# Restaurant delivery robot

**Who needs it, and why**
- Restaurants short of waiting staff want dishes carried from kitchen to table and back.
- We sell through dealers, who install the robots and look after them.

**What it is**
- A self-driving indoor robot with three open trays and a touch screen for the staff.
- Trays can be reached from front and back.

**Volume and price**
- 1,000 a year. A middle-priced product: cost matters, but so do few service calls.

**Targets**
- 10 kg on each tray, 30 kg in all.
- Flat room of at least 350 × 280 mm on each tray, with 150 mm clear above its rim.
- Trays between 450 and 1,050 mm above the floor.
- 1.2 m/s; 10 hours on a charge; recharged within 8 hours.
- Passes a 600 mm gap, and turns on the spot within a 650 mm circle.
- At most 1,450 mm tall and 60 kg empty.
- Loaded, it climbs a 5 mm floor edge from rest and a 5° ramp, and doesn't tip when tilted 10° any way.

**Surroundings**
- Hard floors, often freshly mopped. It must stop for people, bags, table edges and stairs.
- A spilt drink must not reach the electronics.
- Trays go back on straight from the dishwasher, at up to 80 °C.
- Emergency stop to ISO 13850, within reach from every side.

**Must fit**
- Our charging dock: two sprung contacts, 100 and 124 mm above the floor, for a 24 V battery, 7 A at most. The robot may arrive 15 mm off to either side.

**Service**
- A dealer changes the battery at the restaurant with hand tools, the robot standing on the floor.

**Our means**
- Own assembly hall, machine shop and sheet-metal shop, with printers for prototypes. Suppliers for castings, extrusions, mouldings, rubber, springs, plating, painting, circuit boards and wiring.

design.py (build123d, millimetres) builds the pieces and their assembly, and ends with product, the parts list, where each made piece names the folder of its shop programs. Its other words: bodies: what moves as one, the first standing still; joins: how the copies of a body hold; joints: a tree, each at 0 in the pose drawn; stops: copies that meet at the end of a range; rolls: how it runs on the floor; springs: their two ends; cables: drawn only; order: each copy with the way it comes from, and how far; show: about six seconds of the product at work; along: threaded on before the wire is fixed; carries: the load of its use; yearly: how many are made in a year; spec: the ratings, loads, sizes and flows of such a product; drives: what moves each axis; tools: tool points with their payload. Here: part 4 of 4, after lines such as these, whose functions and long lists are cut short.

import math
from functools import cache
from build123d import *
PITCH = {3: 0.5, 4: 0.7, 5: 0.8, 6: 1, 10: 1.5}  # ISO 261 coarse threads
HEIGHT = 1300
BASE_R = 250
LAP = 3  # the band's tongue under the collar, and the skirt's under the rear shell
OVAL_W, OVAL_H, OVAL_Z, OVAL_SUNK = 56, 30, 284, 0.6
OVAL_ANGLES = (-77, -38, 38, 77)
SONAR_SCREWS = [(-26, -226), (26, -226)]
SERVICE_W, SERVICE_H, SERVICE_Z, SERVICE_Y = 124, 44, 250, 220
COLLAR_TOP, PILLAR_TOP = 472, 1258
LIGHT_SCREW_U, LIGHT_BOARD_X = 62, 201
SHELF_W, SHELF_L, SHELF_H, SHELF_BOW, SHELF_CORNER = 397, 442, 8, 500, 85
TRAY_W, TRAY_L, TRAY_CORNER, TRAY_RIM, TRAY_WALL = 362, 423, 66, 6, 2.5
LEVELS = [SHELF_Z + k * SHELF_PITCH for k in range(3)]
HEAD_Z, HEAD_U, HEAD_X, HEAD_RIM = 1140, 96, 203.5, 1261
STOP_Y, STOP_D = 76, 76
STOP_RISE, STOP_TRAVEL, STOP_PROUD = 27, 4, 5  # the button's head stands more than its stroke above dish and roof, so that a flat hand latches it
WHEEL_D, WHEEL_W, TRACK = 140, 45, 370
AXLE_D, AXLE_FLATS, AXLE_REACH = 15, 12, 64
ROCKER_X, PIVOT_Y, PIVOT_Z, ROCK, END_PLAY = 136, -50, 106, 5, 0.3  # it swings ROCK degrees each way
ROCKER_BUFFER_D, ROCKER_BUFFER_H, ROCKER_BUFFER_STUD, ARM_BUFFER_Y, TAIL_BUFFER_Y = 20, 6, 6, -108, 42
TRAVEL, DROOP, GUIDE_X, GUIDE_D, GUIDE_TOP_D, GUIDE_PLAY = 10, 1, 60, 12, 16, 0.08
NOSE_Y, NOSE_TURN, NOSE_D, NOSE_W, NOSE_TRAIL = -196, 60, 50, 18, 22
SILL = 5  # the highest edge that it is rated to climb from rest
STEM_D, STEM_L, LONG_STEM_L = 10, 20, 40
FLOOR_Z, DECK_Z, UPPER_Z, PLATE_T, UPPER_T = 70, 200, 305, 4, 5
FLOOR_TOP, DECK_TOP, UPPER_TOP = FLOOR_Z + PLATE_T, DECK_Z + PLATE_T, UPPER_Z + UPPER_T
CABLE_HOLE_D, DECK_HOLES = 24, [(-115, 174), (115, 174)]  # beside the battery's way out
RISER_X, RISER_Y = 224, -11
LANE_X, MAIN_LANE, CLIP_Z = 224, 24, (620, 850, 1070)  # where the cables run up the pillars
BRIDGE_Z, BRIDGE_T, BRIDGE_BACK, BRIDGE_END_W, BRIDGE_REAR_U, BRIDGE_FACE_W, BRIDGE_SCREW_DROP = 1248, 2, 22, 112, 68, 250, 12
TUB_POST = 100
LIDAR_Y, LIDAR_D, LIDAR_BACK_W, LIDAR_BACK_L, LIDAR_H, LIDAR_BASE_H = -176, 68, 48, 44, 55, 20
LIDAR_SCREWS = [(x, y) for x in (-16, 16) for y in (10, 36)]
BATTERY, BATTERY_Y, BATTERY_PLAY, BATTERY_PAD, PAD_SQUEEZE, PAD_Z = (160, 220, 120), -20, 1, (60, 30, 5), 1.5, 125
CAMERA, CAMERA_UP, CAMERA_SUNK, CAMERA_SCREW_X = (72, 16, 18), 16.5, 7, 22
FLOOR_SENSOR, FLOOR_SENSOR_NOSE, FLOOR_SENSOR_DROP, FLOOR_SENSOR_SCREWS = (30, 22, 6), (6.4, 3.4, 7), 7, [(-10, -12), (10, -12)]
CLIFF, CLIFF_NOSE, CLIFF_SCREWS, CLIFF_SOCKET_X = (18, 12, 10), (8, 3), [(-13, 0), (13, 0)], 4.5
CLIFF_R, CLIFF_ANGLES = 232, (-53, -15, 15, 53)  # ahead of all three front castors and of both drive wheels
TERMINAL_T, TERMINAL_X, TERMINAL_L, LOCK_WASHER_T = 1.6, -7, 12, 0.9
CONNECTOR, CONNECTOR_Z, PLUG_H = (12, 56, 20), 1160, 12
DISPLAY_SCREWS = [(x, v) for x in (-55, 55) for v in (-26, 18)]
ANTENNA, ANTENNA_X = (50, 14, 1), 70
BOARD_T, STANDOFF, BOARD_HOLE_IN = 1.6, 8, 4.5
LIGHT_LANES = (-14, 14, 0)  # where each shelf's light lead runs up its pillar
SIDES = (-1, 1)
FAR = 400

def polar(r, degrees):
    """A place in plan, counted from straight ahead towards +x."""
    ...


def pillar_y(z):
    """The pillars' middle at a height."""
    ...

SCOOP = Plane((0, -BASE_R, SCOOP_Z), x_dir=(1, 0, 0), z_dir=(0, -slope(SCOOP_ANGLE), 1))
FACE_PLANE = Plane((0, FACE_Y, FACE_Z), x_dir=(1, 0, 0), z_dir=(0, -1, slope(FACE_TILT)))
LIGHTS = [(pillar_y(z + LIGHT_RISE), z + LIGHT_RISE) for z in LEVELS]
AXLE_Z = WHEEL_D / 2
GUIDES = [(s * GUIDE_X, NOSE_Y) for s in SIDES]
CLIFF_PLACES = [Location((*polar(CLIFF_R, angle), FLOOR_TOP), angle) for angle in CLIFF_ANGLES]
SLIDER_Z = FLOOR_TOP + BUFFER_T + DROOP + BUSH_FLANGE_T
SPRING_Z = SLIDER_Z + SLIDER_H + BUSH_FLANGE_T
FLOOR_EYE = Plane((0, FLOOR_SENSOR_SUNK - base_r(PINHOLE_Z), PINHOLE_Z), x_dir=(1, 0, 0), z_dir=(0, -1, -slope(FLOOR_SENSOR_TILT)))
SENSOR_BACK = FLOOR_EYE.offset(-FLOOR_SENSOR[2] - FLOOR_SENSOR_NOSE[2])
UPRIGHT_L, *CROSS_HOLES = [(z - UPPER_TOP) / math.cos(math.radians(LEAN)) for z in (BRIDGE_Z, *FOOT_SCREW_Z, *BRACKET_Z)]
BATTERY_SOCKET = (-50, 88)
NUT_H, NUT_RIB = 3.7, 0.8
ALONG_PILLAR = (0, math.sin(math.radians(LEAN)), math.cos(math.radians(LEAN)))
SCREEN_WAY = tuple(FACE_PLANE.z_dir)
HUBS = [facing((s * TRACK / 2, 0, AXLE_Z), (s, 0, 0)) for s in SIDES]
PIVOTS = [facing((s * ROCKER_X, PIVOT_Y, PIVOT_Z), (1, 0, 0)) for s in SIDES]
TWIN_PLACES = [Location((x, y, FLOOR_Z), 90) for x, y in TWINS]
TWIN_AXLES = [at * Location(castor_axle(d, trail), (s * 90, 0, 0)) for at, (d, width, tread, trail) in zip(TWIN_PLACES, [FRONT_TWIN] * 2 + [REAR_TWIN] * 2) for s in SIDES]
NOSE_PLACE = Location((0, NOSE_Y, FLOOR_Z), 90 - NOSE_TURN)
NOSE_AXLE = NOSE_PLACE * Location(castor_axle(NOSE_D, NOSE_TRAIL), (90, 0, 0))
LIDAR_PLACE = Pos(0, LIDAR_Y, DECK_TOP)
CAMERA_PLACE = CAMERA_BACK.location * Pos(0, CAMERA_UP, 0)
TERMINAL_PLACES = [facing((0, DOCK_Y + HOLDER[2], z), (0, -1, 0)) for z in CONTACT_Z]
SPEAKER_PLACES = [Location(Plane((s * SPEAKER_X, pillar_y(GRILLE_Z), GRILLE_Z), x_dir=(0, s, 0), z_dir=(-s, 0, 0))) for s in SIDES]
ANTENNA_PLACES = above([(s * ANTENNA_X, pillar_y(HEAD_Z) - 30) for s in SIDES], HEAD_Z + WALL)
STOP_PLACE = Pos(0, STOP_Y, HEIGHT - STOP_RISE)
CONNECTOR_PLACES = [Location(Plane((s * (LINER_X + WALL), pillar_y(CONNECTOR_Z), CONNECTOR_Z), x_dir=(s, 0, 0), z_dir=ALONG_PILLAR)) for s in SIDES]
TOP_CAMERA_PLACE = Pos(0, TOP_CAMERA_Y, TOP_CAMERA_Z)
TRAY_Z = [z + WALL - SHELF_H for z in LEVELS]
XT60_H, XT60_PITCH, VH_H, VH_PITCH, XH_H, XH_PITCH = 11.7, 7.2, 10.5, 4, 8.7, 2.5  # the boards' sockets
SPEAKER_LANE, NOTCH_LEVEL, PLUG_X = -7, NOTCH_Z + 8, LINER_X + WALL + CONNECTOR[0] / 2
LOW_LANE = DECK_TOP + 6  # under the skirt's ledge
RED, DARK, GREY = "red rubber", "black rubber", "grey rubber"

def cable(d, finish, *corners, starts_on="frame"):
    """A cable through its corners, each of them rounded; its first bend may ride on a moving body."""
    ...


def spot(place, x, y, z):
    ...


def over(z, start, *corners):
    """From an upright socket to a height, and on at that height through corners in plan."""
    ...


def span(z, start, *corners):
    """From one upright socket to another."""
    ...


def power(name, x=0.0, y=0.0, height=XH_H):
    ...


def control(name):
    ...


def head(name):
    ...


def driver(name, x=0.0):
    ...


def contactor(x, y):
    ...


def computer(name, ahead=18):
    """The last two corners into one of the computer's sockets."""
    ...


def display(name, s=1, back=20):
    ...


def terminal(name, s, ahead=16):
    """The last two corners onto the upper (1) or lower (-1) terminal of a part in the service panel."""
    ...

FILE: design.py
def through_deck(k, x, y, low, high):
    return [(DECK_HOLES[k][0] + x, DECK_HOLES[k][1] + y, z) for z in (low, high)]


def lane(s, u, z, x=LANE_X):
    return s * x, pillar_y(z) + u, z


def into_socket(s, u, x=LANE_X):
    """The last corners up a pillar, into its socket."""
    return [lane(s, u, CONNECTOR_Z - 70, x), lane(s, u, CONNECTOR_Z - 25, PLUG_X), spot(CONNECTOR_PLACES[s > 0], CONNECTOR[0] / 2, s * u, 0)]


def from_plug(s, u, z):
    """From the head's plug up to the notch under the bridge."""
    return [spot(CONNECTOR_PLACES[s > 0], CONNECTOR[0] / 2, s * u, CONNECTOR[2] + PLUG_H), lane(s, u, z, PLUG_X)]


def riser(s, x, y, u):
    """Up through the upper plate and the pillar."""
    return [*[(s * (RISER_X + x), RISER_Y + y, z) for z in (UPPER_TOP - 28, UPPER_TOP + 30)], lane(s, u, COLLAR_TOP), *into_socket(s, u)]


def battery_lead(x, *corners):
    at = (BATTERY_SOCKET[0] + x, BATTERY_Y + BATTERY[1] / 2 + 10, FLOOR_TOP + BATTERY_SOCKET[1])
    return [at, (at[0], at[1] + 22, at[2]), *corners]


def switch_lead(s, height):
    return [*over(height, power("switch", -s * XT60_PITCH / 2, 0, XT60_H), (-96, 160 + 3 * s), (-32, 161 + 3 * s)), *terminal("switch", s, 20)]


def dock_lead(s, hole_x, hole_y, height):
    """Its loop lets the gate be laid aside while the pack is changed."""
    at = spot(TERMINAL_PLACES[s > 0], TERMINAL_X, 0, TERMINAL_L)
    socket = power("dock", 0, -s * VH_PITCH / 2, VH_H)
    return [at, (at.X, 125, at.Z), (-55, 125, at.Z + 10), *through_deck(0, hole_x, hole_y, at.Z + 20, height), (socket.X, socket.Y, height), socket]


def motor_lead(s, hole_x, hole_y, height):
    end, x, z = TRACK / 2 - AXLE_REACH, BATTERY[0] / 2 + 19, 165
    return [(s * end, 0, AXLE_Z), (s * x, 0, AXLE_Z), (s * x, 0, z), (s * x, 70, z), (s * 135, 125, z), *through_deck(s > 0, hole_x, hole_y, z, height), *over(height, driver(s))[::-1]]


def light_leads(s, k, pin):
    """One core from a light to the pillar's socket, and on from the plug to the head board. The red one is +12 V, on pin 1 of both boards."""
    (y, z), socket, u = LIGHTS[k], head((s, k)), LIGHT_LANES[k]
    ways = [(s * (LIGHT_BOARD_X + XH_H), y, z), (s * LANE_X, y, z), *into_socket(s, u)], [*from_plug(s, u, NOTCH_LEVEL - 2), *over(NOTCH_LEVEL - 2, socket)[::-1]]
    return [[Vector(corner) + (0, s * pin * XH_PITCH / 2, 0) for corner in way] for way in ways]


def speaker_leads(s):
    tag = spot(SPEAKER_PLACES[s > 0], 0, -19, -9)
    return [tag, tag + Vector(0, 0, 30), *into_socket(s, SPEAKER_LANE, abs(tag.X))], [*from_plug(s, SPEAKER_LANE, NOTCH_LEVEL + 10), (s * 165, 52, NOTCH_LEVEL + 12), (s * 105, 22, NOTCH_LEVEL + 6), *display("speaker", s)]


def past_lidar(s):
    """From the front of the deck, round the lidar and under the skirt bracket's tongue."""
    return [(s * 84, -219, LOW_LANE + 2), (s * 48, -128, LOW_LANE), (s * 24, -100, LOW_LANE), (s * 24, -55, LOW_LANE)]


def cliff(k, s):
    return spot(CLIFF_PLACES[k], s * CLIFF_SOCKET_X, 0, CLIFF[2] + 3)


def round_rim(k):
    """Halfway between two cliff sensors, clear of the castor's arm and of the way to the skirt's screw."""
    return polar(CLIFF_R + 5, (CLIFF_ANGLES[k] + CLIFF_ANGLES[k + 1]) / 2)


STOP_TABS = spot(STOP_PLACE, -4.4, 0, -28)
LIDAR_TAIL = (0, LIDAR_Y + LIDAR_BACK_L, LOW_LANE)
CAMERA_TAIL = spot(CAMERA_PLACE, -CAMERA[0] / 2, 0, CAMERA[2] / 2)
CHAIN_TAIL, SENSOR_TAIL = [SENSOR_BACK.from_local_coords((s * FLOOR_SENSOR[0] / 2, -FLOOR_SENSOR_DROP, FLOOR_SENSOR[2] / 2)) for s in SIDES]
SONAR_TAIL = (0, SONAR_SCREWS[0][1] - 5, OVAL_Z)
CEILING_TAIL = spot(TOP_CAMERA_PLACE, 0, 0, -30)

CABLES = [
    # battery, drives and charging
    cable(3.5, RED, *battery_lead(4, *through_deck(0, 6.5, -1, 162, 246.5), *terminal("fuse", -1, 18))),
    cable(3.5, RED, *over(SERVICE_Z + 3.5, power("battery", XT60_PITCH / 2, 0, XT60_H)), *terminal("fuse", 1, 18)),
    cable(3.5, DARK, *battery_lead(-4, *through_deck(0, 2, -6.5, 162, 242), *over(242, power("battery", -XT60_PITCH / 2, 0, XT60_H))[::-1])),
    cable(3.5, RED, *switch_lead(1, 268)),
    cable(3.5, RED, *switch_lead(-1, 261)),
    cable(3.5, RED, *span(274, power("drive", -XT60_PITCH / 2, 0, XT60_H), contactor(0, -11))),
    cable(3.5, RED, *span(274, contactor(0, 11), driver("power", 4))),
    cable(3.5, DARK, *span(267, power("drive", XT60_PITCH / 2, 0, XT60_H), driver("power", -4))),
    cable(2.5, RED, *dock_lead(1, 3, 6, 283)),
    cable(2.5, DARK, *dock_lead(-1, -3, 7, 279)),
    *[cable(2.5, finish, *over(SERVICE_Z + s * 3.5, power("charger", 0, -s * VH_PITCH / 2, VH_H)), *terminal("socket", s, 52)) for s, finish in ((1, RED), (-1, DARK))],
    cable(5.5, DARK, *motor_lead(-1, -5.5, -2, 297), starts_on="right carrier"),
    cable(5.5, DARK, *motor_lead(1, 0, 0, 272), starts_on="left carrier"),
    # stop circuit
    cable(3, "yellow rubber", *span(265, power("coil"), contactor(-13, -14))),
    cable(3, "yellow rubber", *span(260, power("driver"), driver("logic"))),
    cable(4, "yellow rubber", *over(282, power("stop")), *riser(-1, -4, -3, -MAIN_LANE)),
    cable(4, "yellow rubber", *from_plug(-1, -MAIN_LANE, NOTCH_LEVEL + 4), *over(NOTCH_LEVEL + 4, STOP_TABS)[::-1]),
    # electronics in the base
    cable(4, DARK, *over(245, power("computer")), (-70, 42, 236), *computer("power", 24)),
    cable(4, GREY, *span(250, power("control"), control("power"))),
    cable(4, GREY, *over(252, control("computer"), computer("control", 15)[0]), *computer("control", 15)),
    cable(4, GREY, *span(281, control("driver"), driver("can"))),
    cable(3, GREY, *over(OVAL_Z, control("sonar")), SONAR_TAIL),
    cable(3.5, GREY, LIDAR_TAIL, (0, -110, LOW_LANE), (12, -85, LOW_LANE), (12, -55, LOW_LANE), (12, -36, 234), (13, 30, 234), *computer("lidar")),
    cable(3.5, GREY, CAMERA_TAIL, (-62, CAMERA_TAIL.Y, CAMERA_TAIL.Z), *past_lidar(-1), (-30, -36, 234), (-32, 30, 234), *computer("camera")),
    cable(3, GREY, SENSOR_TAIL, (52, SENSOR_TAIL.Y, SENSOR_TAIL.Z), (74, -222, SENSOR_TAIL.Z + 12), *past_lidar(1), *over(238, control("floor"), (23, -46))[::-1]),
    cable(3, GREY, CHAIN_TAIL, (-52, CHAIN_TAIL.Y, CHAIN_TAIL.Z), *over(CHAIN_TAIL.Z, cliff(0, -1), round_rim(0))[::-1]),
    *[cable(3, GREY, *span(FLOOR_TOP + 28, cliff(k, 1), round_rim(k), cliff(k + 1, -1))) for k in range(3)],
    # up to the head, each in two lengths that meet in a pillar's connector
    cable(4, DARK, *over(282, power("head")), *riser(-1, 3, 4, MAIN_LANE)),
    cable(4, DARK, *from_plug(-1, MAIN_LANE, NOTCH_LEVEL + 2), *over(NOTCH_LEVEL - 7, head("base"), (-150, 100))[::-1]),
    cable(5, "blue rubber", *computer("head", 26)[::-1], (64, 18, 262), (84, 14, 287), *riser(1, 0, 4, -MAIN_LANE)),
    cable(5, "blue rubber", *from_plug(1, -MAIN_LANE, NOTCH_LEVEL + 4), (100, 32, NOTCH_LEVEL - 8), *display("link", 1, 30)),
    *[cable(1.6, finish, *way) for s in SIDES for k in range(3) for pin, finish in ((1, RED), (-1, DARK)) for way in light_leads(s, k, pin)],
    *[cable(3, DARK, *way) for s in SIDES for way in speaker_leads(s)],
    # in the head
    cable(4, DARK, *over(1196, head("display")), *display("power", 1, 40)),
    cable(3.5, GREY, *over(1200, CEILING_TAIL), display("camera")[1]),
    *[cable(1.2, DARK, *over(HEAD_Z + 20, spot(at, 0, 0, ANTENNA[2])), *display("antenna", s, 12)) for s, at in zip(SIDES, ANTENNA_PLACES)],
]


# ---------------------------------------------------------------- product

def each(name, count, first=1):
    return [f"{name}-{k}" for k in range(first, first + count)]


def side(name, count, k):
    """The copies of the k-th side (1 right, 2 left), shelf or castor."""
    return each(name, count, (k - 1) * count + 1)


def put(copies, way=(0, 0, 1), travel=40):
    return {"put": [copies] if isinstance(copies, str) else copies, "from": list(way), "travel": travel}


def guide(copy, *moves):
    return {"put": [copy], "path": [list(move) for move in moves]}


def group(name, first, *steps):
    return {"group": name, "steps": [{"put": [first]}, *steps]}


def made(material, finish, *names):
    return {name: {"folder": name.lower().replace(" ", "_"), "material": material, "finish": finish} for name in names}


def unit(name, parts):
    """The pieces of one bought unit: material, finish, grams and threads of each."""
    return {piece: {"bought": name, "material": material, "finish": finish, "grams": grams, **({"threads": threads} if threads else {})} for piece, (material, finish, grams, *threads) in parts.items()}


def standard(name, *pieces):
    return {piece: {"bought": name} for piece in pieces}


def thread(d, start, end, male=False, pitch=None, at=(0, 0)):
    return {"male": male, "d": d, "pitch": pitch or PITCH[d], "from": [*at, start], "to": [*at, end]}


def hinge(name, on, moves, at, axis=None):
    return {"name": name, "type": "hinge", "on": on, "moves": moves, "at": list(at.position), "axis": list(axis or at.z_axis.direction)}


WHITE, BLACK = "#f4f4f2 plastic", "#17171a plastic"
HANDS = {1: "right", 2: "left"}
FROM_BELOW, FROM_FRONT, FROM_REAR = (0, 0, -1), (0, -1, 0), (0, 1, 0)
DOWN_PILLAR, INTO_HEAD = tuple(-Vector(ALONG_PILLAR)), tuple(-FACE_PLANE.z_dir)
HUB_FIXED = lambda k: [f"Hub stator-{k}", f"Hub winding-{k}", f"Hub encoder-{k}", *side("Hub inner ring", 2, k)]
HUB_TURNING = lambda k: [f"Hub shell-{k}", f"Hub magnets-{k}", f"Hub cover-{k}", f"Tyre-{k}", *side("Hub outer ring", 2, k)]
STEM_THREAD, LONG_STEM_THREAD = thread(STEM_D, 0, STEM_L, True), thread(STEM_D, 0, LONG_STEM_L, True)
TWIN_STEMS, TWIN_WHEELS = [each(f"Castor {name}", count) + each(f"Rear castor {name}", count) for name, count in (("stem", 2), ("wheel", 4))]
TWIN_SWIVELLING = [[f"{name} hood-{k}", f"{name} axle-{k}", *side(f"{name} inner ring", 2, k)] for name in ("Castor", "Rear castor") for k in HANDS]
TWIN_ROLLING = [[wheel, wheel.replace("wheel", "outer ring")] for wheel in TWIN_WHEELS]
NOSE_SWIVELLING, NOSE_ROLLING = ["Nose castor fork-1", "Nose castor inner ring-1"], ["Nose castor wheel-1", "Nose castor outer ring-1"]
NOSE_CASTOR = ["Nose castor head-1", *NOSE_SWIVELLING, *NOSE_ROLLING]
RACES = lambda name: {f"{name} inner ring": ("bearing steel", "steel", 2.5), f"{name} outer ring": ("bearing steel", "steel", 6)}
ROCKERS = {k: [f"{name}-{k}" for name in ("Wheel carrier", "Axle cap", "Castor arm", "Castor sleeve", "Castor stem", "Castor nut")] + [copy for name in ("Axle screw", "Arm screw", "Rocker bush") for copy in side(name, 2, k)] for k in HANDS}

PIECES = {
    **made("ABS", WHITE, "Front skirt", "Sensor band", "Rear shell", "Oval blank", "Collar", "Left cover", "Right cover"),
    **made("ABS", BLACK, "Sonar bezel", "Basin", "Left liner", "Right liner", "Shelf", "Head front", "Head roof", "Head underside"),
    **made("ABS", "#f2d21b plastic", "Stop cup"),
    **made("PP", BLACK, "Tray"),
    **made("acrylic", "#ffffff plastic", "Light lens"),
    **made("acrylic", "#08080a plastic", "Face panel"),
    **made("acrylic", "clear", "Camera window"),
    **made("acetal (POM)", BLACK, "Contact holder"),
    **made("silicone", "black rubber", "Basin mat"),
    **made("mild steel S235", "black paint", "Floor plate", "Lidar deck", "Upper plate", "Left foot", "Right foot", "Shelf bracket"),
    **made("structural steel S355", "zinc steel", "Axle cap", "Castor arm"),
    **made("mild steel S235", "zinc steel", "Dock bracket", "Rocker hanger"),
    **made("steel DC01", "black paint", "Service panel"),
    **made("steel DC01", "#f4f4f2 paint", "Skirt bracket"),
    **made("galvanised steel DX51D", "zinc steel", "Battery cover", "Camera bracket"),
    **{name: made("mild steel S235", "zinc steel", "Shell bracket")["Shell bracket"] for name in ("Lower shell bracket", "Upper shell bracket", "Dock angle")},
    **made("aluminium 5052-H32", "aluminium", "Bridge"),
    **made("aluminium 5052-H32", "black paint", "Shelf carrier"),
    **made("aluminium 6061-T6", "aluminium", "Wheel carrier", "Nose carrier"),
    **made("aluminium 6063-T6", "aluminium", "Upright"),
    **made("free-cutting steel 11SMnPb30", "zinc steel", "Lower post", "Upper post"),
    **made("stainless steel 303", "stainless steel", "Guide post", "Rocker pin"),
    **made("spring steel", "blackened steel", "Spring"),
    **made("brass C260", "nickel", "Charging contact"),
    **made("FR4", "green plastic", "Power board", "Control board", "Head board"),
    **made("FR4", "white plastic", "Light board"),
    **unit("hub servo motor 5.5 inch, 24 V 150 W, 4.5 N m, with Hall sensors, encoder and two bearings 6002", {
        "Hub stator": ("steel", "steel", 690), "Hub winding": ("copper", "copper", 430), "Hub encoder": ("FR4", "green plastic", 8), "Hub magnets": ("neodymium", "nickel", 140),
        "Hub shell": ("aluminium with a steel ring", "black paint", 400), "Hub cover": ("aluminium", "black paint", 115), "Tyre": ("rubber", "black rubber", 260),
        "Hub inner ring": ("bearing steel", "steel", 10), "Hub outer ring": ("bearing steel", "steel", 20)}),
    **unit("twin-wheel castor 50, M10 x 40, 70 high, 40 kg, wheels on sealed bearings 626", {
        "Castor stem": ("zinc steel", "zinc steel", 52, LONG_STEM_THREAD), "Castor hood": ("PA6", BLACK, 35), "Castor wheel": ("PA6", BLACK, 20),
        "Castor axle": ("steel", "zinc steel", 13), **RACES("Castor")}),
    **unit("twin-wheel castor 60, M10 x 20, 70 high, 50 kg, wheels on sealed bearings 626", {
        "Rear castor stem": ("zinc steel", "zinc steel", 38, STEM_THREAD), "Rear castor hood": ("PA6", BLACK, 48), "Rear castor wheel": ("PA6", BLACK, 32),
        "Rear castor axle": ("steel", "zinc steel", 15), **RACES("Rear castor")}),
    **unit("swivel castor 50, M10 x 40, 70 high, 40 kg, wheel on a sealed bearing 626", {
        "Nose castor head": ("zinc steel", "zinc steel", 57, LONG_STEM_THREAD), "Nose castor fork": ("steel", "black paint", 55), "Nose castor wheel": ("polyurethane", "black rubber", 30),
        **RACES("Nose castor")}),
    **unit("flanged composite bush 12 x 14 x 12, flange 20, steel lined with PTFE", dict.fromkeys(("Upper bush", "Lower bush", "Rocker bush"), ("steel", "steel", 4.9))),
    **unit("rubber washer 11.7 x 16 x 3", dict.fromkeys(("Bump buffer", "Droop buffer"), ("rubber NBR", "black rubber", 0.4))),
    **unit("rubber bump stop 20 x 6 on a steel back, stud M6 x 6", {"Rocker buffer": ("rubber NR", "black rubber", 7, thread(6, 0, -ROCKER_BUFFER_STUD, True))}),
    **unit("spacer sleeve 20 x 10.5 x 16, steel", {"Castor sleeve": ("steel", "zinc steel", 28)}),
    **unit("LiFePO4 battery pack 24 V 22 Ah with protection board and thermistor", {"Battery": ("ABS", "#2456a4 plastic", 4950)}),
    **unit("dual servo driver 24 V, 15 A a channel, CAN, with logic supply, stop input and dynamic brake", {"Motor driver": ("aluminium", "black paint", 430)}),
    **unit("fanless navigation computer 12 V 15 W", {"Computer": ("aluminium", "dark grey paint", 450)}),
    **unit("DC contactor 24 V 50 A, coil 24 V 2 W", {"Contactor": ("PA6", BLACK, 150)}),
    **unit("lidar scanner with brushless motor, 5 V 2.5 W", {"Lidar base": ("PC", BLACK, 120, *[thread(3, 0, 6, at=at) for at in LIDAR_SCREWS]), "Lidar turret": ("PC", "#08080a plastic", 70)}),
    **unit("depth camera, USB, 5 V 2 W", {"Depth camera": ("aluminium", "#08080a paint", 45, *[thread(3, 0, 6, at=(s * CAMERA_SCREW_X, 0)) for s in SIDES])}),
    **unit("multi-zone time-of-flight sensor, 45 degree field, serial with a chain socket, 5 V 0.4 W", {"Floor sensor": ("PC", WHITE, 6, *[thread(3, 0, 5, at=at) for at in FLOOR_SENSOR_SCREWS])}),
    **unit("time-of-flight cliff sensor, 15 degree field, 100 Hz, serial with a chain socket, 5 V 0.15 W", {"Cliff sensor": ("PC", BLACK, 4)}),
    **unit("ultrasonic range sensor 5 V 0.1 W", {"Sonar": ("ABS", "#55565a plastic", 15)}),
    **unit("panel fuse holder with fuse 25 A", {"Fuse holder": ("bakelite", BLACK, 14, thread(14, 0, -10, True, 1))}),
    **unit("rotary main switch 24 V 30 A", {"Main switch": ("PA6", BLACK, 30, thread(22, 0, -10, True, 1))}),
    **unit("charging socket GX16, 2 pins, 29 V 7 A", {"Charge socket": ("zinc", "nickel", 12, thread(16, 0, -10, True, 1))}),
    **unit("thin panel nut M14x1, brass", {"Fuse holder nut": ("brass", "nickel", 3, thread(14, 0, -3, pitch=1))}),
    **unit("thin panel nut M16x1, brass", {"Socket nut": ("brass", "nickel", 3.5, thread(16, 0, -3, pitch=1))}),
    **unit("thin panel nut M22x1, brass", dict.fromkeys(("Switch nut", "Camera nut"), ("brass", "nickel", 5, thread(22, 0, -3, pitch=1)))),
    **unit("emergency stop button 16 mm, 30 mm head, twist release, 2 NC, IP65", {
        "Stop button body": ("PA6", BLACK, 5, thread(16, -0.5, -9.5, True, 1)), "Stop button head": ("PA6", "red plastic", 6),
        "Stop button nut": ("PA6", "grey plastic", 1.5, thread(16, -2, -6, pitch=1)), "Stop button contacts": ("PA6", "grey plastic", 5)}),
    **unit("infrared ceiling camera, USB, 5 V 1 W", {"Ceiling camera": ("aluminium", "#303034 paint", 35, thread(22, 0, -12, True, 1)), "Ceiling lens": ("glass", "#08080a plastic", 1)}),
    **unit("7 inch Android touch display, 12 V 8 W", {"Display": ("glass", "#2b2b2e plastic", 380, *[thread(3, -BRIDGE_BACK, 6 - BRIDGE_BACK, at=at) for at in DISPLAY_SCREWS])}),
    **unit("loudspeaker 40 x 40 x 18, 4 ohm, 3 W", {"Speaker": ("zinc steel", "black paint", 44)}),
    **unit("self-adhesive Wi-Fi antenna 2.4 GHz", {"Antenna": ("FR4", BLACK, 2)}),
    **unit("self-adhesive warning against leaning and pushing, 40 x 40, polycarbonate", {"Head warning": ("PC", "#f2d21b plastic", 1)}),
    **unit("self-adhesive EPDM foam pad 60 x 30 x 5", {"Battery pad": ("foam", "black rubber", 1.2)}),
    **unit("silicone blanking plug 12 x 8", {"Basin plug": ("silicone", "black rubber", 0.8)}),
    **unit("crimp ring terminal M4, 1.5 mm2, bent 90 degrees, tinned copper", {"Ring terminal": ("copper", "nickel", 1.5)}),
    **unit("spring lock washer DIN 127 B4", {"Lock washer": ("spring steel", "zinc steel", 0.2)}),
    **unit("wire-to-wire socket, 24 ways, 5 A, with adhesive mount", {"Pillar socket": ("PA6", "#f0ede4 plastic", 9)}),
    **unit("wire-to-wire plug, 24 ways, 5 A, with latch", {"Head plug": ("PA6", "#f0ede4 plastic", 9)}),
    **unit("rubber grommet for a 24 mm hole in 4 mm plate", {"Cable bush": ("rubber EPDM", "black rubber", 1.2)}),
    **unit("rubber grommet for a 24 mm hole in 5 mm plate", {"Riser bush": ("rubber EPDM", "black rubber", 1.3)}),
    **unit("twist-in cable clip for 20 x 20 profile, slot 6, nylon", {"Cable clip": ("PA6", BLACK, 1.3)}),
    **unit("board spacer M3 x 8 with a stud, brass", dict.fromkeys(("Deck standoff", "Head standoff"), ("brass", "brass", 1.8, thread(3, 0, -6, True), thread(3, STANDOFF, STANDOFF - 6)))),
    **unit("hexagon spacer M4 x 100, tapped both ends, aluminium", {"Head spacer": ("aluminium", "aluminium", 11, thread(4, 0, 10), thread(4, TUB_POST, TUB_POST - 10))}),
    **unit("T-slot nut M5 with sprung ball for 20 x 20 profile, slot 6, steel", {"Bridge nut": ("mild steel", "zinc steel", 3.4, thread(5, NUT_RIB, -NUT_H))}),
    **unit("flanged button head screw ISO 7380-2 M6x20", {"Guide screw": ("steel", "zinc steel", 6, thread(6, 0, -20, True))}),
    **unit("flanged button head screw ISO 7380-2 M6x12", {"Rocker screw": ("steel", "zinc steel", 4.5, thread(6, 0, -12, True))}),
    **unit("flanged button head screw ISO 7380-2 M5x25", dict.fromkeys(("Upright screw", "Shelf bracket screw"), ("steel", "zinc steel", 4.8, thread(5, 0, -25, True)))),
    **standard("ISO7040 M10", "Castor nut"),
    **standard("ISO10511 M3", "Standoff nut"),
    **standard("ISO4762 M6x20", "Axle screw", "Arm screw"),
    **standard("ISO7380 M6x20", "Foot post screw"),
    **standard("ISO7380 M6x16", "Floor screw", "Deck screw", "Post screw", "Upper plate screw"),
    **standard("ISO7380 M5x12", "Foot screw"),
    **standard("ISO7380 M5x8", "Bridge screw", "Hanger screw"),
    **standard("ISO7380 M4x12", "Shelf screw"),
    **standard("ISO7380 M4x10", "Underside screw", "Contact screw", "Holder screw"),
    **standard("ISO7380 M4x8", "Skirt screw", "Band screw", "Rear shell screw", "Collar screw", "Basin screw", "Spacer screw", "Dock bracket screw", "Dock angle screw", "Lower bracket screw", "Upper bracket screw"),
    **standard("ISO7380 M4x6", "Battery cover screw", "Terminal screw", "Skirt bracket screw", "Camera bracket screw", "Computer screw", "Contactor screw", "Panel screw"),
    **standard("ISO7380 M3x8", "Lidar screw"),
    **standard("ISO7380 M3x6", "Camera screw", "Floor sensor screw", "Cliff sensor screw", "Driver screw", "Deck board screw", "Head board screw", "Display screw"),
    **standard("TAPPING 4.2x13", "Liner screw", "Cover screw", "Face screw", "Roof screw", "Skirt foot screw"),

    **standard("TAPPING 2.9x9.5", "Sonar screw", "Light screw", "Speaker screw"),
}


def rocker_steps(k):
    """A rocker is built between its hangers and screwed under the deck; then its motor is clamped in."""
    both_sides = lambda name: [put(copy, (a, 0, 0)) for copy, a in zip(side(name, 2, k), SIDES)]
    return [
        group(f"{HANDS[k]} rocker", f"Wheel carrier-{k}", *both_sides("Rocker bush"), put(f"Rocker pin-{k}", (1, 0, 0), 60), *both_sides("Rocker hanger"), *both_sides("Rocker screw"),
              put(f"Castor arm-{k}", FROM_BELOW), put(side("Arm screw", 2, k), FROM_BELOW, 60)),
        put(f"@{HANDS[k]} rocker", FROM_BELOW, 60), put(side("Hanger screw", 4, k), FROM_BELOW, 150),
        put(HUB_FIXED(k) + HUB_TURNING(k), FROM_BELOW, 150), put(f"Axle cap-{k}", FROM_BELOW, 80), put(side("Axle screw", 2, k), FROM_BELOW, 90)]


def nose_steps():
    """The nose carrier is threaded on its two guide posts, and takes its castor from below."""
    return [
        group("nose", "Nose carrier-1", put(each("Upper bush", 2)), put(each("Lower bush", 2), FROM_BELOW)), put(each("Droop buffer", 2)), put("@nose"),
        *[step for post, buffer in zip(each("Guide post", 2), each("Bump buffer", 2)) for step in (group(f"{post} with buffer", post, put(buffer, FROM_BELOW, 90)), put(f"@{post} with buffer", travel=140))],
        put(each("Guide screw", 2), FROM_BELOW, 90), put(each("Spring", 2), travel=90), put(NOSE_CASTOR, FROM_BELOW, 60), put("Castor nut-5", travel=120)]


def twin_step(k):
    return put([TWIN_STEMS[k], *TWIN_SWIVELLING[k], *TWIN_ROLLING[2 * k], *TWIN_ROLLING[2 * k + 1]], FROM_BELOW, 120)


def upright_steps(k, s):
    """Two uprights are screwed to their foot, which is then stood on the upper plate."""
    return [group(f"{HANDS[k]} frame", f"{HANDS[k].title()} foot-1", put(side("Upright", 2, k), (s, 0, 0)), put(side("Upright screw", 4, k), (s, 0, 0), 60)), put(f"@{HANDS[k]} frame")]


def liner_steps(k, s):
    """A liner gets its lights, speaker and socket, goes over the shelf brackets from inside, and is screwed from outside."""
    out, name = (s, 0, 0), f"{HANDS[k]} lining"
    return [group(name, f"{HANDS[k].title()} liner-1", put(side("Light lens", 3, k), out), put(side("Light board", 3, k), out), put(side("Light screw", 6, k), out), put(f"Speaker-{k}", out), put(side("Speaker screw", 4, k), out), put(f"Pillar socket-{k}", out)),
            guide(f"@{name}", (-s * 80, 0, 0), (0, -FAR, 0)), put(side("Liner screw", 3, k), out, 60)]


def shelf_steps(k):
    """Pegged to its carrier, a shelf slides into the liners' grooves."""
    return [group(f"shelf {k}", f"Shelf carrier-{k}", put(f"Shelf-{k}")), put(f"@shelf {k}", FROM_FRONT, 1.25 * FAR), put(side("Shelf screw", 4, k))]


CAMERA_WAY = tuple(SCOOP.z_dir)
ORDER = [
    {"put": ["Floor plate-1"]},
    twin_step(2), twin_step(3), put(each("Castor nut", 2, 3)),
    put(each("Rocker buffer", 4) + each("Cliff sensor", 4)), put(each("Cliff sensor screw", 8)),
    put(each("Lower shell bracket", 2) + each("Dock angle", 2)), put(each("Lower bracket screw", 4) + each("Dock angle screw", 4)),
    put("Battery cover-1"), put(each("Battery cover screw", 4), travel=140),
    *nose_steps(),
    put(each("Lower post", 6)), put(each("Floor screw", 6), FROM_BELOW, 90),
    group("service switches", "Service panel-1", put(["Fuse holder-1", "Main switch-1", "Charge socket-1"], FROM_REAR), put(["Fuse holder nut-1", "Switch nut-1", "Socket nut-1"], FROM_FRONT)),
    group("camera", "Camera bracket-1", put("Depth camera-1", CAMERA_WAY), put(each("Camera screw", 2), tuple(-SCOOP.z_dir)), put("Floor sensor-1", tuple(FLOOR_EYE.z_dir)), put(each("Floor sensor screw", 2), tuple(-FLOOR_EYE.z_dir), 70)),
    group("deck", "Lidar deck-1", put(each("Cable bush", 2)), put("@camera", FROM_BELOW), put(each("Camera bracket screw", 2), FROM_BELOW),
          put(["Lidar base-1", "Lidar turret-1"]), put(each("Lidar screw", 4), FROM_BELOW), put("Skirt bracket-1"), put(each("Skirt bracket screw", 2), travel=70), put(each("Deck standoff", 14)),
          put(["Computer-1", "Contactor-1"]), put(each("Computer screw", 4) + each("Contactor screw", 2), travel=60),
          put("@service switches"), put(each("Panel screw", 2), travel=90), put(each("Upper post", 6)), put(each("Post screw", 6), FROM_BELOW), *rocker_steps(1), *rocker_steps(2)),
    put("@deck", travel=220), put(each("Guide screw", 2, 3) + each("Deck screw", 6), travel=120),  # the wheels pass down through the floor plate; the guide screws draw the deck down on the springs
    put(each("Castor sleeve", 2), FROM_BELOW, 100), twin_step(0), twin_step(1), put(each("Castor nut", 2), travel=130),
    put(["Power board-1", "Control board-1", "Motor driver-1"], travel=110), put(each("Deck board screw", 10) + each("Driver screw", 4), travel=110),
    group("band", "Sensor band-1", *[put(f"Oval blank-{k}", (*polar(1, angle), 0)) for k, angle in enumerate(OVAL_ANGLES, 1)], put("Sonar bezel-1", FROM_FRONT),
          guide("Sonar-1", (0, 20, 0), (0, 0, 60)), put(each("Sonar screw", 2), travel=60)),
    group("lid", "Upper plate-1", put(each("Riser bush", 2)), put(each("Upper shell bracket", 2), FROM_BELOW), put(each("Upper bracket screw", 4), FROM_BELOW),
          put("@band", FROM_BELOW), put(each("Band screw", 4), FROM_BELOW, 60)),
    put("@lid", travel=60), put(each("Upper plate screw", 4)),
    *upright_steps(1, -1), *upright_steps(2, 1), put(each("Foot screw", 4) + each("Foot post screw", 2)),
    guide("Collar-1", (0, 0, 2 * LAP), Vector(ALONG_PILLAR) * UPRIGHT_L * 1.05), put(each("Collar screw", 4), travel=180),
    guide("Basin-1", (0, 0, 2 * LAP), Vector(ALONG_PILLAR) * UPRIGHT_L * 1.05), put(each("Basin screw", 4), travel=180), put(each("Basin plug", 4), travel=120), put("Basin mat-1", travel=120),
    put(each("Cable clip", 9), ALONG_PILLAR, UPRIGHT_L),
    *[step for k, s in zip(HANDS, SIDES) for step in (put(side("Shelf bracket", 3, k), (-s, 0, 0)), put(side("Shelf bracket screw", 6, k), (s, 0, 0), 60))],
    *liner_steps(1, -1), *liner_steps(2, 1),
    *shelf_steps(3),  # it draws the uprights to their width before the head goes on
    group("roof", "Head roof-1", put("Stop cup-1"), put(["Stop button body-1", "Stop button head-1"], travel=50), put("Stop button nut-1", FROM_BELOW), put("Stop button contacts-1", FROM_BELOW),
          put(["Ceiling camera-1", "Ceiling lens-1"]), put("Camera nut-1", FROM_BELOW, 60)),
    group("underside", "Head underside-1", put(each("Antenna", 2), travel=170), put("Head warning-2", FROM_REAR)),
    group("head", "Bridge-1", put(each("Head spacer", 4), FROM_BELOW), put(each("Spacer screw", 4)),
          put(each("Head standoff", 4), FROM_BELOW), put(each("Standoff nut", 4)), put("Head board-1", FROM_BELOW, 110), put(each("Head board screw", 4), FROM_BELOW, 110),
          put("Display-1", SCREEN_WAY), put(each("Display screw", 4), INTO_HEAD, 20), put("Head front-1", SCREEN_WAY, 80), put(each("Face screw", 4), INTO_HEAD, 20), put("Face panel-1", SCREEN_WAY), put("Head warning-1", SCREEN_WAY),
          put("@roof", ALONG_PILLAR, 90), put(each("Roof screw", 4), FROM_BELOW, 130), put("@underside", DOWN_PILLAR, 180), put(each("Underside screw", 4), FROM_BELOW)),
    put(each("Bridge nut", 4), ALONG_PILLAR), put("@head", ALONG_PILLAR, 160),
    *[guide(f"Head plug-{k}", Vector(ALONG_PILLAR) * PLUG_H, (s * 60, 0, 0)) for k, s in zip(HANDS, SIDES)],
    *[step for k, s in zip(HANDS, SIDES) for step in (put(side("Bridge screw", 2, k), (s, 0, 0)), put(f"{HANDS[k].title()} cover-1", (s, 0, 0), 60), put(side("Cover screw", 6, k), (-s, 0, 0)))],
    *shelf_steps(1), *shelf_steps(2),
    # what is changed in service goes in last
    group("skirt", "Front skirt-1", guide("Camera window-1", SCOOP.z_dir * -20, (0, 280, 0))), put("@skirt", FROM_FRONT, 280), put(each("Skirt screw", 2), FROM_FRONT, 220),
    put(each("Skirt foot screw", 4), FROM_BELOW, 220),  # through the floor plate, with a long driver
    put("Battery-1", FROM_REAR, FAR),
    group("dock contacts", "Contact holder-1", put(each("Charging contact", 2), FROM_REAR), put(each("Contact screw", 4), FROM_FRONT),
          *[put(each(name, 2), FROM_FRONT) for name in ("Ring terminal", "Lock washer", "Terminal screw")]),
    group("gate", "Dock bracket-1", put("Battery pad-1", FROM_FRONT), put("@dock contacts", FROM_REAR), put(each("Holder screw", 2), FROM_REAR)),
    put("@gate", FROM_REAR, 180), put(each("Dock bracket screw", 2), FROM_REAR, 60),
    put("Rear shell-1", FROM_REAR, 280), put(each("Rear shell screw", 4), FROM_REAR, 90),
    *[guide(tray, (0, 0, 20), (0, -1.25 * FAR, 0)) for tray in each("Tray", 3)],
]

product = {
    "name": "Three-tray restaurant delivery robot",
    "yearly": 1000,
    "pieces": PIECES,
    "bodies": {
        "frame": ["Floor plate-1"],
        **{f"{hand} carrier": ROCKERS[k] + HUB_FIXED(k) for k, hand in HANDS.items()},
        "nose carrier": ["Nose carrier-1", "Nose castor head-1", "Castor nut-5", *each("Upper bush", 2), *each("Lower bush", 2)],
        **{f"{hand} wheel": HUB_TURNING(k) for k, hand in HANDS.items()},
        **{f"castor {k}": copies for k, copies in enumerate(TWIN_SWIVELLING, 1)},
        **{f"castor wheel {k}": copies for k, copies in enumerate(TWIN_ROLLING, 1)},
        "nose fork": NOSE_SWIVELLING, "nose wheel": NOSE_ROLLING, "turret": ["Lidar turret-1"], "stop button": ["Stop button head-1"]},
    "joins": [
        *[[bush, f"Wheel carrier-{k}", "press"] for k in HANDS for bush in side("Rocker bush", 2, k)],
        *[[bush, "Nose carrier-1", "press"] for bush in each("Upper bush", 2) + each("Lower bush", 2)],
        *[[f"{end} buffer-{k}", f"Guide post-{k}", "press"] for end in ("Bump", "Droop") for k in (1, 2)],
        *[[bush, plate, "snap"] for name, plate in (("Cable bush", "Lidar deck-1"), ("Riser bush", "Upper plate-1")) for bush in each(name, 2)],
        *[[clip, f"Upright-{k}", "clamp"] for k in range(1, 4) for clip in side("Cable clip", 3, k)],
        *[[oval, "Sensor band-1", "glue"] for oval in (*each("Oval blank", 4), "Sonar bezel-1")],
        *[[lens, f"{hand.title()} liner-1", "glue"] for k, hand in HANDS.items() for lens in side("Light lens", 3, k)],
        *[[antenna, "Head underside-1", "glue"] for antenna in each("Antenna", 2)],
        ["Head warning-1", "Face panel-1", "glue"], ["Head warning-2", "Head underside-1", "glue"],
        *[[plug, "Basin-1", "press"] for plug in each("Basin plug", 4)],
        *[join for k, hand in HANDS.items() for join in ([f"Pillar socket-{k}", f"{hand.title()} liner-1", "glue"], [f"Head plug-{k}", f"Pillar socket-{k}", "snap"])],
        *[[f"Tray-{k}", f"Shelf-{k}", "rests"] for k in range(1, 4)],
        ["Face panel-1", "Head front-1", "glue"],  # a thin transfer tape
        ["Stop cup-1", "Head roof-1", "glue"], ["Camera window-1", "Front skirt-1", "glue"], ["Battery pad-1", "Dock bracket-1", "glue"], ["Basin mat-1", "Basin-1", "rests"]],
    "joints": [
        *[{**hinge(f"{hand} suspension", "frame", f"{hand} carrier", PIVOTS[k - 1]), "range": [-ROCK, ROCK]} for k, hand in HANDS.items()],
        {"name": "nose suspension", "type": "slide", "on": "frame", "moves": "nose carrier", "at": [0, NOSE_Y, SLIDER_Z], "axis": [0, 0, 1], "range": [-DROOP, TRAVEL]},
        *[hinge(f"{hand} wheel", f"{hand} carrier", f"{hand} wheel", HUBS[k - 1], (1, 0, 0)) for k, hand in HANDS.items()],
        *[hinge(f"castor swivel {k}", f"{HANDS[k]} carrier" if k in HANDS else "frame", f"castor {k}", at) for k, at in enumerate(TWIN_PLACES, 1)],
        *[hinge(f"castor wheel {k}", f"castor {(k + 1) // 2}", f"castor wheel {k}", at, (1, 0, 0)) for k, at in enumerate(TWIN_AXLES, 1)],
        hinge("nose swivel", "nose carrier", "nose fork", NOSE_PLACE), hinge("nose wheel", "nose fork", "nose wheel", NOSE_AXLE), hinge("lidar", "frame", "turret", LIDAR_PLACE),
        {"name": "emergency stop", "type": "slide", "on": "frame", "moves": "stop button", "at": [0, STOP_Y, HEIGHT], "axis": [0, 0, -1], "range": [0, STOP_TRAVEL]}],  # it latches down, and a twist lets it up
    "stops": [
        *[{"joint": f"{hand} suspension", "at": end, "between": [f"{piece}-{k}", buffer]} for k, hand in HANDS.items() for end, piece, buffer in zip((ROCK, -ROCK), ("Castor arm", "Wheel carrier"), side("Rocker buffer", 2, k))],
        *[{"joint": "nose suspension", "at": end, "between": [f"{bush} bush-1", f"{buffer} buffer-1"]} for end, bush, buffer in ((TRAVEL, "Upper", "Bump"), (-DROOP, "Lower", "Droop"))]],
    "springs": [{"copy": f"Spring-{k}", "from": ["frame", [x, y, DECK_Z]], "to": ["nose carrier", [x, y, SPRING_Z]]} for k, (x, y) in enumerate(GUIDES, 1)],
    "rolls": {"along": [0, -1, 0], "wheels": [*[[f"{hand} wheel", f"Tyre-{k}"] for k, hand in HANDS.items()], *[[f"castor wheel {k}", wheel] for k, wheel in enumerate(TWIN_WHEELS, 1)]]},
    "drives": [
        *[{"joint": f"{hand} wheel", "by": [f"Hub stator-{k}", f"Hub magnets-{k}"], "rated": 4.5, "peak": 10, "speed": 984} for k, hand in HANDS.items()],
        {"joint": "lidar", "by": ["Lidar base-1", "Lidar turret-1"], "rated": 0.01, "peak": 0.03, "speed": 3600}],
    "tools": [{"on": f"Tray-{k}", "at": [0, pillar_y(z), floor + TRAY_WALL], "payload_kg": 10} for k, (z, floor) in enumerate(zip(LEVELS, TRAY_Z), 1)],
    "carries": [{"on": [tray], "newtons": 100} for tray in each("Tray", 3)],
    # Rails
    #   battery: 24 V, 22 Ah, 40 A > 25 A fuse > power board (shunt and gauge); dock contacts and charging socket feed this side through diodes and a 7 A fuse: 4 A, for 5.5 hours switched off and about 7.7 switched on
    #   24 V: battery > main switch > power board; switched off, nothing behind the switch is live, on a charger or not
    #   24 V drive: power board > 50 A contactor > motor driver, 20 A at the peak, in 2.5 mm2 wire and XT60 plugs; the driver's logic has a feed of its own, 0.15 A, and its capacitors are precharged through 470 ohm
    #   12 V base, 3 A converter: computer 1.3 A, and lidar and depth camera on its USB ports 0.4 A: 1.7 A
    #   12 V head, 3 A converter: head board > display 0.7 A, and ceiling camera and speakers on it 0.7 A; six lights 0.45 A: 1.85 A
    #   5 V, 3 A converter: control board, sonar, floor sensor and four cliff sensors 0.37 A; 3.3 V for the gauge and its bus
    # Loads and sensors
    #   hub motors: phases, Hall sensors and encoder in one lead each to the motor driver (15 A a channel), which brakes and holds them; CAN to the control board
    #   emergency button, stop category 1 (yellow leads): one NC contact opens the driver's stop input, which ramps down at 1.5 m/s2 (loaded, the rear castors stay down to 1.7); the other cuts the contactor's coil, which its capacitors hold in for that second
    #   it sets off at 1 m/s2 at most; it reverses only onto its dock, at 0.1 m/s, and the driver's ramp in reverse is 1 m/s2 too, short of lifting a front castor
    #   the driver then shorts the windings, so that it can be pushed clear and only creeps on a ramp; encoders and CAN stay alive, and its bus voltage shows a welded contactor. The control board can drop the coil too, and a plugged-in charger always does
    #   lidar with its motor, depth camera: USB to the computer; sonar, dock and charger sense: control board; control board: serial lead to the computer
    #   floor sensor (stair edges, feet and bags) and, chained to it, the four cliff sensors: one serial lead to the control board, which polls them every 10 ms
    #   it drives no faster than it can stop on the floor that the floor sensor has ranged (0.6 m ahead for 1.2 m/s); with none ranged, when it sets off and out of a turn, it creeps at 0.25 m/s, and a cliff sensor that loses the floor or doesn't answer stops it within 25 mm
    #   after each start it is held to 0.7 m/s, creeps at 0.17 m/s and keeps off the mapped ramps, until the staff confirm on the display that the floor is dry; they set these limits again before they mop
    #   display: Ethernet to the computer up the left pillar; ceiling camera, speakers and antennas plug into it; lights: three transistors on the head board
    # Grey, yellow and blue cables, and black ones that have no red partner, have several cores or a screen; the boards' plugs and the ties that hold the thin leads to the clipped cables aren't drawn
    "cables": CABLES,
    # Cables are laid as their ends go in, and machine screws without a lock nut have a nylon locking patch
    # The upright screws and shelf bracket screws clamp across the uprights' open slots: they are tightened to 3 N m, and no further
    "order": ORDER,
    # The drive wheels bear 43 % of its weight, empty or loaded, and climb its rated sill from rest on a floor friction of 0.3; higher strips and a lift's gap are mapped, and taken at 0.3 m/s or more
    "show": [
        {"light": True, "seconds": 0.5},
        {"move": {"roll": 100, "lidar": 720, "nose swivel": NOSE_TURN}, "seconds": 1},
        {"move": {"roll": 500, "lidar": 1440, "nose wheel": 900}, "seconds": 1, "steady": True},
        {"move": {"roll": 600, "lidar": 1620, "nose wheel": 1125, "nose suspension": SILL}, "seconds": 0.25, "steady": True},
        {"move": {"roll": 900, "lidar": 2160, "nose wheel": 1800, "nose suspension": 0}, "seconds": 0.75, "steady": True},
        {"move": {"roll": 1100, "lidar": 2880, "nose wheel": 2250}, "seconds": 1},
        {"move": {"lidar": 3960}, "seconds": 1.5, "steady": True}],
    "spec": {"size": [2 * BASE_R, round(BASE_R + pillar_y(LEVELS[-1]) + SHELF_L / 2), HEIGHT],  # the top shelf overhangs the base at the rear
             "grams": 53700, "volts": 24, "watts": 45, "run_hours": 10},
}
